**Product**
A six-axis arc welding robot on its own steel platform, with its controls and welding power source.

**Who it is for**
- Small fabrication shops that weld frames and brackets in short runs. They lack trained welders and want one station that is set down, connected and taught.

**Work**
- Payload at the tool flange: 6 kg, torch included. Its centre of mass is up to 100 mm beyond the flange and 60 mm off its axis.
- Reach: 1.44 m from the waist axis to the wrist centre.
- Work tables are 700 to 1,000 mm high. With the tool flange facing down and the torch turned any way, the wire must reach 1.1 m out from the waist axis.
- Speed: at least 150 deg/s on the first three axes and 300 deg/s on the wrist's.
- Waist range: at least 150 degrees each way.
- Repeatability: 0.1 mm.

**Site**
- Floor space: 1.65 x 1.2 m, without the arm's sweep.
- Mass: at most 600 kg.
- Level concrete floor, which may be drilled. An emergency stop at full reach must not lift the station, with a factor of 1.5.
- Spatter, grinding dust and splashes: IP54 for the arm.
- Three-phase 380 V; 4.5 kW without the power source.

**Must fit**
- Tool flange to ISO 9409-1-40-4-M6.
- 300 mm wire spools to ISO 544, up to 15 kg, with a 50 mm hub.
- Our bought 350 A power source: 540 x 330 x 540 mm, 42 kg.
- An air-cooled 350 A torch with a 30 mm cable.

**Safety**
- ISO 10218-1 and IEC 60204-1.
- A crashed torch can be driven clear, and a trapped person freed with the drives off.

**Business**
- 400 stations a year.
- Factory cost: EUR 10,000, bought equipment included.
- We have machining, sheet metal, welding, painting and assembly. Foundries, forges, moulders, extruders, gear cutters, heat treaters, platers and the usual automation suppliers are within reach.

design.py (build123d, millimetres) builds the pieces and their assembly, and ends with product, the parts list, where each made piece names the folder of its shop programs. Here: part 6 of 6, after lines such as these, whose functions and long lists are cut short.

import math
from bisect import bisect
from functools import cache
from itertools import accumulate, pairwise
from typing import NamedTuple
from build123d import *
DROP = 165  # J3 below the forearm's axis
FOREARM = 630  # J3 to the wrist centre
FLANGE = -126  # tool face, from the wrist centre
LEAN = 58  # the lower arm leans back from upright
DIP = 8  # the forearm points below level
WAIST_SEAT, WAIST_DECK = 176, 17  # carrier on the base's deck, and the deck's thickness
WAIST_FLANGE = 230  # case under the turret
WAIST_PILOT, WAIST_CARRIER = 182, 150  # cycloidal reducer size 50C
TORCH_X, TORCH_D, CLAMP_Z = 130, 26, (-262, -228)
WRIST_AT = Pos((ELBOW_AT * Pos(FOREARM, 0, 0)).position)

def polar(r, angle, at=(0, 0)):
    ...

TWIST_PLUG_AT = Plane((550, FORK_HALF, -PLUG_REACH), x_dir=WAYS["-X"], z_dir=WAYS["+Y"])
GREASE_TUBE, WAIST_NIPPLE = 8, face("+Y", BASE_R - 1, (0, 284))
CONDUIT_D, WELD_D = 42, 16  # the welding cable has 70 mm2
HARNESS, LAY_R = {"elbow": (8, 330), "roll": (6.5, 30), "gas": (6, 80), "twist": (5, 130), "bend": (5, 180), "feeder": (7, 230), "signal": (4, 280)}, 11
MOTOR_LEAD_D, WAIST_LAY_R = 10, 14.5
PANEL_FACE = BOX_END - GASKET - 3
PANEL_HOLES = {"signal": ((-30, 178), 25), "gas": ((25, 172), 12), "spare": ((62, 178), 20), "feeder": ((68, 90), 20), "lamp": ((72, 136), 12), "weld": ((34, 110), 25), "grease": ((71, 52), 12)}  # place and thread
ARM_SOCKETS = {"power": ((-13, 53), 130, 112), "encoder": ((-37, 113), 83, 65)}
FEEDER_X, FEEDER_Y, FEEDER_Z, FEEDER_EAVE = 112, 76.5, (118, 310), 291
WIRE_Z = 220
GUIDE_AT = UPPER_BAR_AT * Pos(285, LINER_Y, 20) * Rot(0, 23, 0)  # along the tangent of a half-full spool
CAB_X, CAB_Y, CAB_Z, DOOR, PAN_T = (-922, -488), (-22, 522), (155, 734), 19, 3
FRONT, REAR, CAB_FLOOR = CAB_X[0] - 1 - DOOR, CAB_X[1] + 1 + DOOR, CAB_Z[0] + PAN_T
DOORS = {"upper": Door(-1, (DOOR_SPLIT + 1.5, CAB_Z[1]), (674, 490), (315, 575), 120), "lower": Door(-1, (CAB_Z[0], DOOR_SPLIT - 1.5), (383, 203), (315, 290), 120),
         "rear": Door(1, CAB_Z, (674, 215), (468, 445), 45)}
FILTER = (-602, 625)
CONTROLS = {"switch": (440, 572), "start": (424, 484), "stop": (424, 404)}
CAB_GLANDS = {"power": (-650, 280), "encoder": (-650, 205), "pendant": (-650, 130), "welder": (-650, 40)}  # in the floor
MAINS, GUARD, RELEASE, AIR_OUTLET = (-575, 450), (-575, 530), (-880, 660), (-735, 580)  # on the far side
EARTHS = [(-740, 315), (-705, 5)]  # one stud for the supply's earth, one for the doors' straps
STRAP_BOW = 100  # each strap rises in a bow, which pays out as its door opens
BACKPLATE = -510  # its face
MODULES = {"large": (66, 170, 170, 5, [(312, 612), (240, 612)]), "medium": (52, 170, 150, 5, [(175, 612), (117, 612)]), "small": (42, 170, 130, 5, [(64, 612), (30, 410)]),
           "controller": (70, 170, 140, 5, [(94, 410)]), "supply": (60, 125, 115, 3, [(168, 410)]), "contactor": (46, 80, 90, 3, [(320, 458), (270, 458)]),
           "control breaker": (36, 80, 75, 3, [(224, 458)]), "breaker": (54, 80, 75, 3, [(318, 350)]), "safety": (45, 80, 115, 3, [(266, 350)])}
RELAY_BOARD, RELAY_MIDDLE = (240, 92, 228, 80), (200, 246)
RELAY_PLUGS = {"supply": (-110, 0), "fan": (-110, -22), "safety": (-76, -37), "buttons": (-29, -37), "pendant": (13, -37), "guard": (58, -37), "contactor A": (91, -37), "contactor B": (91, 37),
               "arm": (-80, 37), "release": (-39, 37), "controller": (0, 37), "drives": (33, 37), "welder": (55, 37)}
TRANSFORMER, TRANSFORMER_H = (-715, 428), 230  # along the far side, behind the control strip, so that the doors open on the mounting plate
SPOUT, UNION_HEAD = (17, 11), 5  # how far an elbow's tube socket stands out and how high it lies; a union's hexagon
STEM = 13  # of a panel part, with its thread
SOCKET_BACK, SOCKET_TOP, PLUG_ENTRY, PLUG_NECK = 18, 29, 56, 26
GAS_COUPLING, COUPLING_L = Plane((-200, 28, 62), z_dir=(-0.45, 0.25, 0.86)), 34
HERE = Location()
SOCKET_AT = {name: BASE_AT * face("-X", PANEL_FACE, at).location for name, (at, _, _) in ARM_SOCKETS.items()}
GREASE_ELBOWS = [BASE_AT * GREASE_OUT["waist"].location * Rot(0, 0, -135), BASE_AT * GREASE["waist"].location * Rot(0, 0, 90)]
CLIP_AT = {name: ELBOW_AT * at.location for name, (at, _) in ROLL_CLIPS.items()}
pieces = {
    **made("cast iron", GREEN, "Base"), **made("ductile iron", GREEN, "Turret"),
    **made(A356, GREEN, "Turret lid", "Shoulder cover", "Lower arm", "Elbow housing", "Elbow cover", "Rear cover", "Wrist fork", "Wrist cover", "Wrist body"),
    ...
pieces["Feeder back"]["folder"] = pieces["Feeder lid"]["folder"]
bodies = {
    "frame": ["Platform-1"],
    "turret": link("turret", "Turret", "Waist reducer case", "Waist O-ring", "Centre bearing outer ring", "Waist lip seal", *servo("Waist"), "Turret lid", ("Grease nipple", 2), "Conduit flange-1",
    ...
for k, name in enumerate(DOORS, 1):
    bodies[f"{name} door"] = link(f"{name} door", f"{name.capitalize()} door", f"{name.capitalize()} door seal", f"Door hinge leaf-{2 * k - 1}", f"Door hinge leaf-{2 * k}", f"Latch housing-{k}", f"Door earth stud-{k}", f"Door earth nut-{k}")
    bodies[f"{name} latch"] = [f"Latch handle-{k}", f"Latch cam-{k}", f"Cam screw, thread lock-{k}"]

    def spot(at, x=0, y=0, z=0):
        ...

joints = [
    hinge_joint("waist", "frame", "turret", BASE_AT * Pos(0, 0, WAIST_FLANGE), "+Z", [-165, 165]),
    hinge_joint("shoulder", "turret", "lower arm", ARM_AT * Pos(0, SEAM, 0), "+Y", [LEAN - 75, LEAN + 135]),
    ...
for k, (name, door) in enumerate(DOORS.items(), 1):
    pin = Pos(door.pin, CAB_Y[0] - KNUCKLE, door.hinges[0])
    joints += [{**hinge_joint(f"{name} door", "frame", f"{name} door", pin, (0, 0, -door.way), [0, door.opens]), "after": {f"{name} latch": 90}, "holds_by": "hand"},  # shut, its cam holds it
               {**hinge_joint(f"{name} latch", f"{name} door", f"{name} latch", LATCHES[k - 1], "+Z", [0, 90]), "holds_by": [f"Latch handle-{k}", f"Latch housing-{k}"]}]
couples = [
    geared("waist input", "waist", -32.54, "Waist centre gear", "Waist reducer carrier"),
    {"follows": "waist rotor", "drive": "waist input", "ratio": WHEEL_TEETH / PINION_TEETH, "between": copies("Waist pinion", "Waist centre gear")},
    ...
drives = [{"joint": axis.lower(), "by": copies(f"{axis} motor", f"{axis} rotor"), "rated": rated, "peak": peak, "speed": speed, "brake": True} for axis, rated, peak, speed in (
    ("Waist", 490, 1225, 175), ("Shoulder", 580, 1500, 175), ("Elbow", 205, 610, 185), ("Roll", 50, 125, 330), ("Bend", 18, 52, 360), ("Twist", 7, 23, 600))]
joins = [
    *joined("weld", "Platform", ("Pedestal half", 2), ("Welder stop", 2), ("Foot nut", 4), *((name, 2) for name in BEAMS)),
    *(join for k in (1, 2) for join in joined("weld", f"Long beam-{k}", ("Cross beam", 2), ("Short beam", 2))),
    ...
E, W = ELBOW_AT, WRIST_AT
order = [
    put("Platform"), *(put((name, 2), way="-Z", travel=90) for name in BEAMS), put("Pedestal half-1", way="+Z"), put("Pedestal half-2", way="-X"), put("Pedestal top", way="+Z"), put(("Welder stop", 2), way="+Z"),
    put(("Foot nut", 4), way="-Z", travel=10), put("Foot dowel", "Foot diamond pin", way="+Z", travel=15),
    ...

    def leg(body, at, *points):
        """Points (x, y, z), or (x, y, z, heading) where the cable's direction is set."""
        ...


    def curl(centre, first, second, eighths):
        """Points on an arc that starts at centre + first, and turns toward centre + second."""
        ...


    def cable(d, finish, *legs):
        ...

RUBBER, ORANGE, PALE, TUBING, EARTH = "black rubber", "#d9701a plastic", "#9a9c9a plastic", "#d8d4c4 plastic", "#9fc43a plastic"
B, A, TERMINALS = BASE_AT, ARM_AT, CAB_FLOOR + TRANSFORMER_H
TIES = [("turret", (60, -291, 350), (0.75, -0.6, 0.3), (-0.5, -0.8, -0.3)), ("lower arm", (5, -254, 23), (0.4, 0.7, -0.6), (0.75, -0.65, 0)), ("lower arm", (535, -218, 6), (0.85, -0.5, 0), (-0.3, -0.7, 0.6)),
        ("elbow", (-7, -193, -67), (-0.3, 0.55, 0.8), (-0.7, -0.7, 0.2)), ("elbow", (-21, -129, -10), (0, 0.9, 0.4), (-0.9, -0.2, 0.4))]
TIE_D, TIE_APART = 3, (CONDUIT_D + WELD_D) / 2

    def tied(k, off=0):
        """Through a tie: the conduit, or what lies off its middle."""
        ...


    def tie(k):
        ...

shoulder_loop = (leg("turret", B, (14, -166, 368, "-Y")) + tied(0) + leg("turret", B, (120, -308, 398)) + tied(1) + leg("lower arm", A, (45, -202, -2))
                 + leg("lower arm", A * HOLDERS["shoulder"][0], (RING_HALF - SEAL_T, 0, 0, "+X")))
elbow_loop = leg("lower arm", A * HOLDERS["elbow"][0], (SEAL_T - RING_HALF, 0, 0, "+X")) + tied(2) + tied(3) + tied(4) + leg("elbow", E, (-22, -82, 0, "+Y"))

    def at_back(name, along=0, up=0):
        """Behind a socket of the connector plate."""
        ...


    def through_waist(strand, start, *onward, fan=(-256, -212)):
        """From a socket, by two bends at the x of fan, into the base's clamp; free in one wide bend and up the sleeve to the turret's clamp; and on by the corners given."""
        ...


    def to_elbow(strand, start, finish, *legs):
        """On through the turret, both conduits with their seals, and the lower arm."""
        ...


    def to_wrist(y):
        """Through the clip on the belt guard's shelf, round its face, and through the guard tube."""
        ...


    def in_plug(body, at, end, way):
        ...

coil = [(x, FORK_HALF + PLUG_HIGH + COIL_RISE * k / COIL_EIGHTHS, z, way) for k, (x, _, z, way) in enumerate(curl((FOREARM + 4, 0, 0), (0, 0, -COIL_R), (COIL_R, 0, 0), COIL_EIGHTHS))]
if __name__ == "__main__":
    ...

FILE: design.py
    def plug(name, k=0, level=0):
        """In front of one of a cabinet unit's plugs. A drive's are, from the top: supply, 24 V with torque off, bus, encoder, motor."""
        _, h, deep, count, places = MODULES[name]
        return BACKPLATE - deep - 12, places[k][0], places[k][1] + level * h / (count + 0.4)

    def patch(d, finish, a, b, out=0):
        """A loop in front of the mounting plate."""
        out = out or 0.4 * math.dist(a[1:], b[1:]) + d
        return cable(d, finish, leg("frame", HERE, (*a, "-X"), (min(a[0], b[0]) - out, (a[1] + b[1]) / 2, (a[2] + b[2]) / 2, (0, b[1] - a[1], b[2] - a[2])), (*b, "+X")))

    def to_gland(d, a, name, r=0, angle=0):
        x, y = polar(r, angle, CAB_GLANDS[name])
        bow = [(min(a[0], x) - 5 * d - 6, (2 * a[1] + y) / 3, (2 * a[2] + CAB_Z[0]) / 3)] if a[0] < BACKPLATE - 30 else []
        return leg("frame", HERE, (*a, "-X"), *bow, (x, y, CAB_Z[0] + STEM + 20 * (name not in ARM_SOCKETS), "-Z"))

    def in_gland(name):
        return leg("frame", HERE, (*CAB_GLANDS[name], CAB_Z[0] + 6, "-Z"))

    def relay(name):
        u, v = RELAY_PLUGS[name]
        return BACKPLATE - 22, RELAY_MIDDLE[0] + u, RELAY_MIDDLE[1] - v

    def to_cabinet(name, *points):
        """From a plug on the base, over the platform, into its elbow under the cabinet."""
        x, y = CAB_GLANDS[name]
        return leg("frame", SOCKET_AT[name], (5 - ARM_SOCKETS[name][1] / 2 - PLUG_NECK, 0, PLUG_ENTRY, "-X")) + leg("frame", HERE, *points, (x + 45, y, CAB_Z[0] - 28, "-X"))

    servo_drives = [(name, k) for name in ("large", "medium", "small") for k in (0, 1)]
    fed = [servo_drives[k] for k in (0, 2, 4, 5, 3, 1)]
    module_at = [at_back("power", 18 * k - 45) for k in range(6)]
    cables = [
        cable(MOTOR_LEAD_D, ORANGE, through_waist("waist", module_at[4], (-162, 62, 438), (-162, 62, 380), (-161, 0, 380), (-161, 0, 429))),
        cable(MOTOR_LEAD_D, ORANGE, through_waist("shoulder", module_at[5], (21, 30, 471), (61, 26, 456), (75, 26, 466)), leg("turret", B, (99, 58, 494, (0.05, 1, 0.35)), (99, 151, 503, "+Y"))),
        to_elbow("elbow", module_at[2], ORANGE, leg("elbow", E, (10, -34, -20, (1, 0.2, -0.8)), (46, -8, -80), (50, 30, -135), (46, 130, -DROP, "+Y"))),
        to_elbow("roll", module_at[0], ORANGE, leg("elbow", E, (-52, -30, 32), (-96, -12, 43, "-X"), *curl((-122.5, -12, 21), (0, 0, 22), (-22, 0, 0), 2)), in_plug("elbow", CLIP_AT["plug"], -1, "+X")),
        cable(HARNESS["roll"][0], ORANGE, in_plug("elbow", CLIP_AT["plug"], 1, "+X"),
              leg("elbow", E, *curl((-141.9, 2.5, -65), (-2.6, -19.5, 0), (0, 0, -19.5), 4), (-139.3, 22, -30, "+Z"), *curl((-122.5, 12, 20), (-22, 0, 0), (0, 0, 22), 2), (-85, 12, 42, "+X"), (-30, 30, 32),
                  (5, 40, -6, (0.15, 0, -1)), (5, 16, -32, "-Y"), (5, 6, -32, "-Y"))),
        to_elbow("bend", module_at[3], ORANGE, to_wrist(-2.5), leg("forearm", E, (448, -8, 0, "+X"), (472, 19, 0, "+Y"))),

        to_elbow("twist", module_at[1], ORANGE, to_wrist(2.5), leg("forearm", E, (452, 22, -4), (488, 62, -12)), in_plug("forearm", E * TWIST_PLUG_AT.location, 1, "-X")),
        cable(HARNESS["twist"][0], ORANGE, in_plug("forearm", E * TWIST_PLUG_AT.location, -1, "-X"), leg("forearm", E, *coil, (FOREARM + 3, 77, 23, (-9, -3, -3)), (FOREARM - 8, 65, 10, (0, -8, -7))),
              leg("wrist", W, (0, 42, 0, "-Y"), (0, 23, 19, "+Z"))),
        to_elbow("gas", at_back("gas"), TUBING, leg("elbow", E, (-30, -20, 36), (-66, 18, 40), (-100, 24, 38, "-X"), (-146, 24, 38, "-X"))),  # gas tube
        to_elbow("feeder", at_back("feeder"), PALE, leg("elbow", E, (-56, -32, 16), (-100, -22, 38.5, "-X"), (-146, -22, 38.5, "-X"))),
        to_elbow("signal", at_back("signal"), PALE, leg("elbow", E, (-54, -42, 18), (-100, -29, 38, "-X"), (-146, -29, 38, "-X"))),
        cable(GREASE_TUBE, TUBING, leg("turret", B * WAIST_NIPPLE.location, (0, 0, -STEM, "-Z")), leg("turret", GREASE_ELBOWS[1], (SPOUT[0], 0, SPOUT[1], "-X"))),  # grease tubes
        cable(GREASE_TUBE, TUBING, leg("frame", GREASE_ELBOWS[0], (SPOUT[0], 0, SPOUT[1], "+X")), leg("frame", B, (-110, 78, 122), (-200, 74, 62), (*at_back("grease"), "-X"))),
        cable(CONDUIT_D, RUBBER, shoulder_loop), cable(CONDUIT_D, RUBBER, elbow_loop),  # corrugated conduits, with the harness inside them
        cable(WELD_D, RUBBER, through_waist("weld", at_back("weld"), (-236, -44, 433), (-112, -67, 360), (-112, -122, 360), fan=(-242, -233)),
              leg("turret", B, (-112, -152, 360, "-Y"), (-80, -210, 332), (-24, -266, 296)),
              tied(0, TIE_APART), leg("turret", B, (128, -336, 410)), tied(1, TIE_APART), leg("lower arm", A, (80, -236, -28), (150, -246, -20), (229, -250, 32), (331, -250, 81), (440, -240, 62)),
              tied(2, TIE_APART), tied(3, TIE_APART), tied(4, TIE_APART),
              leg("elbow", E, (-118, -96, 52), (-182, -66, 150), (-165, -50, 245), (-112, -48, 272, "+X"), (-30, -48, 268), (45, -14, 226, (0.3, 1, -0.5)))),
        *(tie(k) for k in range(len(TIES))),
        cable(30, RUBBER, leg("elbow", E, (FEEDER_X + 14, 0, WIRE_Z, "+X"), (320, 0, 222), (500, 0, 230, "+X")), leg("tool", W, (140, 0, 105, (0.45, 0, -1)), (150, 0, -70), (TORCH_X, 0, -206, "-Z"))),
        cable(5, RUBBER, leg("tool", W, (TORCH_X + 14, -4, -210, (1, -0.4, -1)), (166, -22, -262), (170, -22, -310, "-Z"), (156, -8, -326), (TORCH_X + 15, 0, -304, (-0.5, 0.2, 1)))),  # collision sensor
        cable(10, RUBBER, leg("elbow", E, (-70, 0, WIRE_Z, "-X"), (-262, 0, WIRE_Z, "-X"), (-440, 15, 207), (-530, 100, 156), (-586, 300, 13), (-573, 545, -173), (-475, 690, -324)),
              leg("turret", B, (-680, 607, 783), (-563, 470, 851), (-485, 350, 868), (-405, 272, 830)), leg("turret", B * GUIDE_AT, (37, 0, 0, "-X"), (-5, 0, 0, "-X"))),
        cable(8, PALE, leg("elbow", E, (-189, -24, 37, "-X"), (-250, -24, -2), (-312, -24, -36), (-373, -22, -24), (-397, -20, 30), (-361, -20, 97), (-268, -18, 136), (-160, -18, 138, "+X"), (-106, -18, 138, "+X"),
                           (-66, 8, 166, (1, 1.2, 0.8)))),
        cable(6, TUBING, leg("elbow", E, (-172, 24, 38, "-X")), leg("elbow", E * GAS_COUPLING.location, (0, 0, 0, "+Z"), (0, 0, COUPLING_L, "+Z")), leg("elbow", E, (-186, 56, 138, "+X"), (-125, 56, 138, "+X"))),
        cable(14, "black plastic", leg("elbow", E * GAS_COUPLING.location, (0, 0, 0, "+Z"), (0, 0, COUPLING_L, "+Z"))),  # the gas tube's push-in coupling, which hangs in its loop
        cable(6, TUBING, leg("elbow", E, (-99, 56, 138, "+X"), (-92, 56, 138, "+X"))),
        cable(8, ORANGE, leg("frame", B, (*at_back("encoder", -14, -6), "+X"), (-252, -52, 73, "-Z"), (*at_back("power", -36, -9), "-X"))),  # the six shielded pairs
        cable(4, PALE, leg("frame", B, (*at_back("encoder", -10, 8), "+X"), (-246, -44, 140), (-228, -68, 173, "-Y"))),
        cable(3, PALE, leg("frame", B, (*at_back("encoder", 24, 8), "+X"), (-250, 30, 128), (*at_back("lamp"), "-X"))),
        cable(3, PALE, leg("frame", B, (*at_back("encoder", 24, -8), "+X"), (-260, 28, 78), (*at_back("feeder", 0, 6), "-X"))),
        cable(5, EARTH, leg("frame", B, (*at_back("power", 52, 10), "+X"), (-240, 56, 66), (-150, 48, 116), (-75, 2, WAIST_SEAT - 22, (1, -0.6, 0.5)))),
        cable(22, RUBBER, leg("frame", HERE, (-426, -170, 215, "+X"), (-352, -248, 180, (-0.1, -1, -0.6)), (-372, -368, 117, (0.2, -1, 0)), (-284, -441, 117), (-176, -407, 117), (-121, -270, 117),
                              (-190, -155, 117, (-1, 0.7, 0)), (-330, -20, 215), (-412, 34, 400), (-404, 34, 478)), leg("frame", B, (PANEL_FACE - 22, *PANEL_HOLES["weld"][0], "+X"))),
        cable(26, RUBBER, to_cabinet("power", (-350, -190, 375, "-Z"), (-372, -130, 215), (-385, -10, 120, "+Y"), (-410, 150, 119), (-510, 266, 123))),
        cable(16, RUBBER, to_cabinet("encoder", (-322, -178, 440, (0.3, 0, -1)), (-300, -110, 300), (-400, -40, 170), (-440, 80, 114, (-0.3, 1, 0)), (-520, 190, 120))),
        cable(9, RUBBER, leg("frame", HERE, (-428, -250, 480, "+X"), (-398, -205, 455, (0, 1, -0.8)), (-396, -100, 412, "+Y"), (-375, 40, 425)), leg("frame", B, (PANEL_FACE - 9, *PANEL_HOLES["feeder"][0], "+X"))),
        cable(9, RUBBER, leg("frame", HERE, (-837, 260, 772, (-1, 0, 0.45)), (-898, 262, 783), (-922, 225, 756), (-900, 156, 739, (1, -1, 0)), (-745, 127, 739, "+X"), (-600, 152, 750), (-480, 131, 748, (1, -0.4, -0.1)), (-438, 100, 690, "-Z"),
              (-450, 110, 185, "-Z"), (-520, 120, 122, "-X"), (-610, 130, 112, "-X"), (-650, 130, 147, "+Z"), (-650, 130, 188, "+Z"), (-615, 170, 268), (*relay("pendant"), "+X"))),
        cable(4, PALE, to_gland(4, plug("controller", 0, -2), "pendant"), in_gland("pendant")),  # the pendant's data pairs
        cable(7, PALE, to_gland(7, plug("controller", 0, -1), "welder"), leg("frame", HERE, (-650, 40, 147, "-Z"), (-615, 50, 115, "+X"), (-520, 68, 112, "+X"), (-450, -40, 160), (-405, -130, 330), (-428, -180, 480, "-X"))),
        cable(3, PALE, to_gland(3, relay("welder"), "welder"), in_gland("welder")),  # the enable contact, in the same sheath from there
        cable(12, RUBBER, leg("frame", HERE, (MAINS[0], CAB_Y[1] - STEM, MAINS[1], "-Y"), (-640, 440, 490), (FRONT + 62, 440, 585, "-X"))),
        cable(5, EARTH, leg("frame", HERE, (MAINS[0] - 12, CAB_Y[1] - STEM, MAINS[1] - 8, "-Y"), (-660, 370, 415), (-725, 335, 290), (*EARTHS[0], CAB_Z[0] + 16, "-Z"))),
        cable(5, EARTH, leg("frame", HERE, (*CAB_GLANDS["power"], CAB_Z[0] + STEM, "+Z"), (-695, 305, 215), (*EARTHS[0], CAB_Z[0] + 16, "-Z"))),
        cable(5, EARTH, leg("frame", HERE, (TRANSFORMER[0] - 50, TRANSFORMER[1] - 40, TERMINALS - 20, "-Y"), (-755, 335, 320), (*EARTHS[0], CAB_Z[0] + 16, "-Z"))),
        *(cable(3, EARTH, leg(f"{name} door", door.earth_at.location, (0, 0, 10, "+Z")),
                leg("frame", HERE, (door.pin - 50 * door.way, 14, door.earth_at.origin.Z), (door.pin - 150 * door.way, EARTHS[1][1], door.earth_at.origin.Z + STRAP_BOW), (*EARTHS[1], CAB_Z[0] + 16, "-Z")))
          for name, door in DOORS.items()),
        cable(12, RUBBER, leg("frame", HERE, (FRONT + 62, 440, 558, "+X"), (TRANSFORMER[0] - 70, TRANSFORMER[1] + 10, TERMINALS, "-Z"))),
        cable(11, RUBBER, leg("frame", HERE, (TRANSFORMER[0], TRANSFORMER[1], TERMINALS, "+Z"), (-722, 378, TERMINALS + 48, "-Y"), (-712, 326, 380, (0.2, -0.1, -1)), (*plug("breaker", 0, -1), "+X"))),
        *(patch(11, RUBBER, a, b) for a, b in ((plug("breaker", 0, 1), plug("contactor", 1, -1)), (plug("contactor", 1, 1), plug("contactor", 0, -1)), *pairwise([plug("contactor", 0, 1), *(plug(*drive, 2) for drive in fed)]))),
        patch(7, RUBBER, plug("breaker", 0, 1), plug("control breaker", 0, -1)), patch(5, RUBBER, plug("control breaker", 0, 1), plug("supply", 0, 1)),
        *(patch(4, "#2f8f4f plastic", a, b, 25) for a, b in pairwise([plug("controller", 0, 2), *(plug(*drive) for drive in servo_drives[::-1])])),
        *(patch(5, PALE, a, b, 28) for a, b in pairwise([plug("supply"), *(plug(*drive, 1) for drive in servo_drives[::-1])])),
        *(cable(d, ORANGE, to_gland(d, plug(*drive, -2), "power", 10, 60 * k)) for k, (d, drive) in enumerate(zip((10, 10, 8, 6.5, 5, 5), servo_drives))),
        *(cable(4, "#2f8f4f plastic", to_gland(4, plug(*drive, -1), "encoder", 8, 60 * k)) for k, drive in enumerate(servo_drives)),
        *(cable(d, PALE, to_gland(d, relay("arm"), name)) for d, name in ((7, "power"), (4, "encoder"))),  # brakes; lamp and collision sensor
        patch(4, PALE, plug("supply"), plug("controller", 0, 1), 30), patch(5, PALE, plug("supply", 0, -1), relay("supply"), 30),
        *(patch(d, PALE, unit_plug, relay(name), 30) for d, unit_plug, name in (
            (8, plug("safety", 0, -1), "safety"), (6, plug("controller"), "controller"), (4, plug("large", 0, 1), "drives"),
            (4, plug("contactor", 0), "contactor A"), (4, plug("contactor", 1), "contactor B"))),
        *(cable(4, PALE, leg("frame", HERE, (FRONT + 42, *CONTROLS[name], "+X"), (-830, 350, CONTROLS[name][1]), (-720, 260, 300), (*relay("buttons"), "+X"))) for name in ("stop", "start")),
        cable(6, PALE, leg("frame", HERE, (GUARD[0], CAB_Y[1] - STEM, GUARD[1], "-Y"), (-625, 375, 440), (-640, 335, 300), (*relay("guard"), "+X"))),
        cable(6, PALE, leg("frame", HERE, (RELEASE[0], CAB_Y[1] - STEM, RELEASE[1], "-Y"), (-810, 375, 600), (-770, 335, 330), (-680, 235, 230), (*relay("release"), "+X"))),
        cable(3, PALE, leg("frame", HERE, (FILTER[0] - 52, CAB_Y[0] + 42, FILTER[1] - 52, "+Y"), (-700, 45, 500), (-700, 70, 330), (*relay("fan"), "+X"))),
    ]

    def pose(waist, shoulder, elbow, roll=0, pitch=0, twist=0):
        return {"waist": waist, "shoulder": shoulder + LEAN, "elbow": elbow - LEAN - DIP, "roll": roll, "bend": DIP - shoulder - elbow + pitch, "twist": twist}

    product = {
        "name": "Six-axis arc welding robot arm on a platform", "yearly": 400, "pieces": pieces, "bodies": bodies, "joins": joins, "joints": joints, "couples": couples, "drives": drives,
        "tools": [{"on": "Tool flange-1", "at": spot(WRIST_AT, z=FLANGE), "payload_kg": 6}], "cables": cables, "order": order,
        "show": [{"move": pose(-35, 5, 5), "seconds": 1.3}, {"move": pose(-35, 32, 8, 15, -15, -60), "seconds": 0.8}, {"move": pose(0, 24, 19, 0, -15, 0), "seconds": 1.2, "steady": True},
                 {"move": pose(35, 32, 8, -15, -15, 60), "seconds": 1.2, "steady": True}, {"move": pose(20, 0, -10, 95, -30, 200), "seconds": 0.9},
                 {"move": pose(0, 60, -20, -95, 0, -170), "seconds": 1.2}, {"move": pose(0, -LEAN, LEAN + DIP), "seconds": 1.4}],
        # The mass is an estimate: a 160 kg arm, with platform, tube frame, cabinet, power source and feeder.
        "spec": {"grams": 518000, "volts": 380, "watts": 4500, "ip": 54},  # the watts leave out the power source's own supply, and IP54 holds for the arm alone
        "tolerances": {"Turret": {"general": "ISO 2768-mK", "datums": [[0, 116, WAIST_FLANGE], [WAIST_PILOT / 2, 0, WAIST_FLANGE + 8]],
                                  "features": [{"at": [WAIST_PILOT / 2, 0, WAIST_FLANGE + 8], "size": "H7", "ra": 1.6}]}},
    }
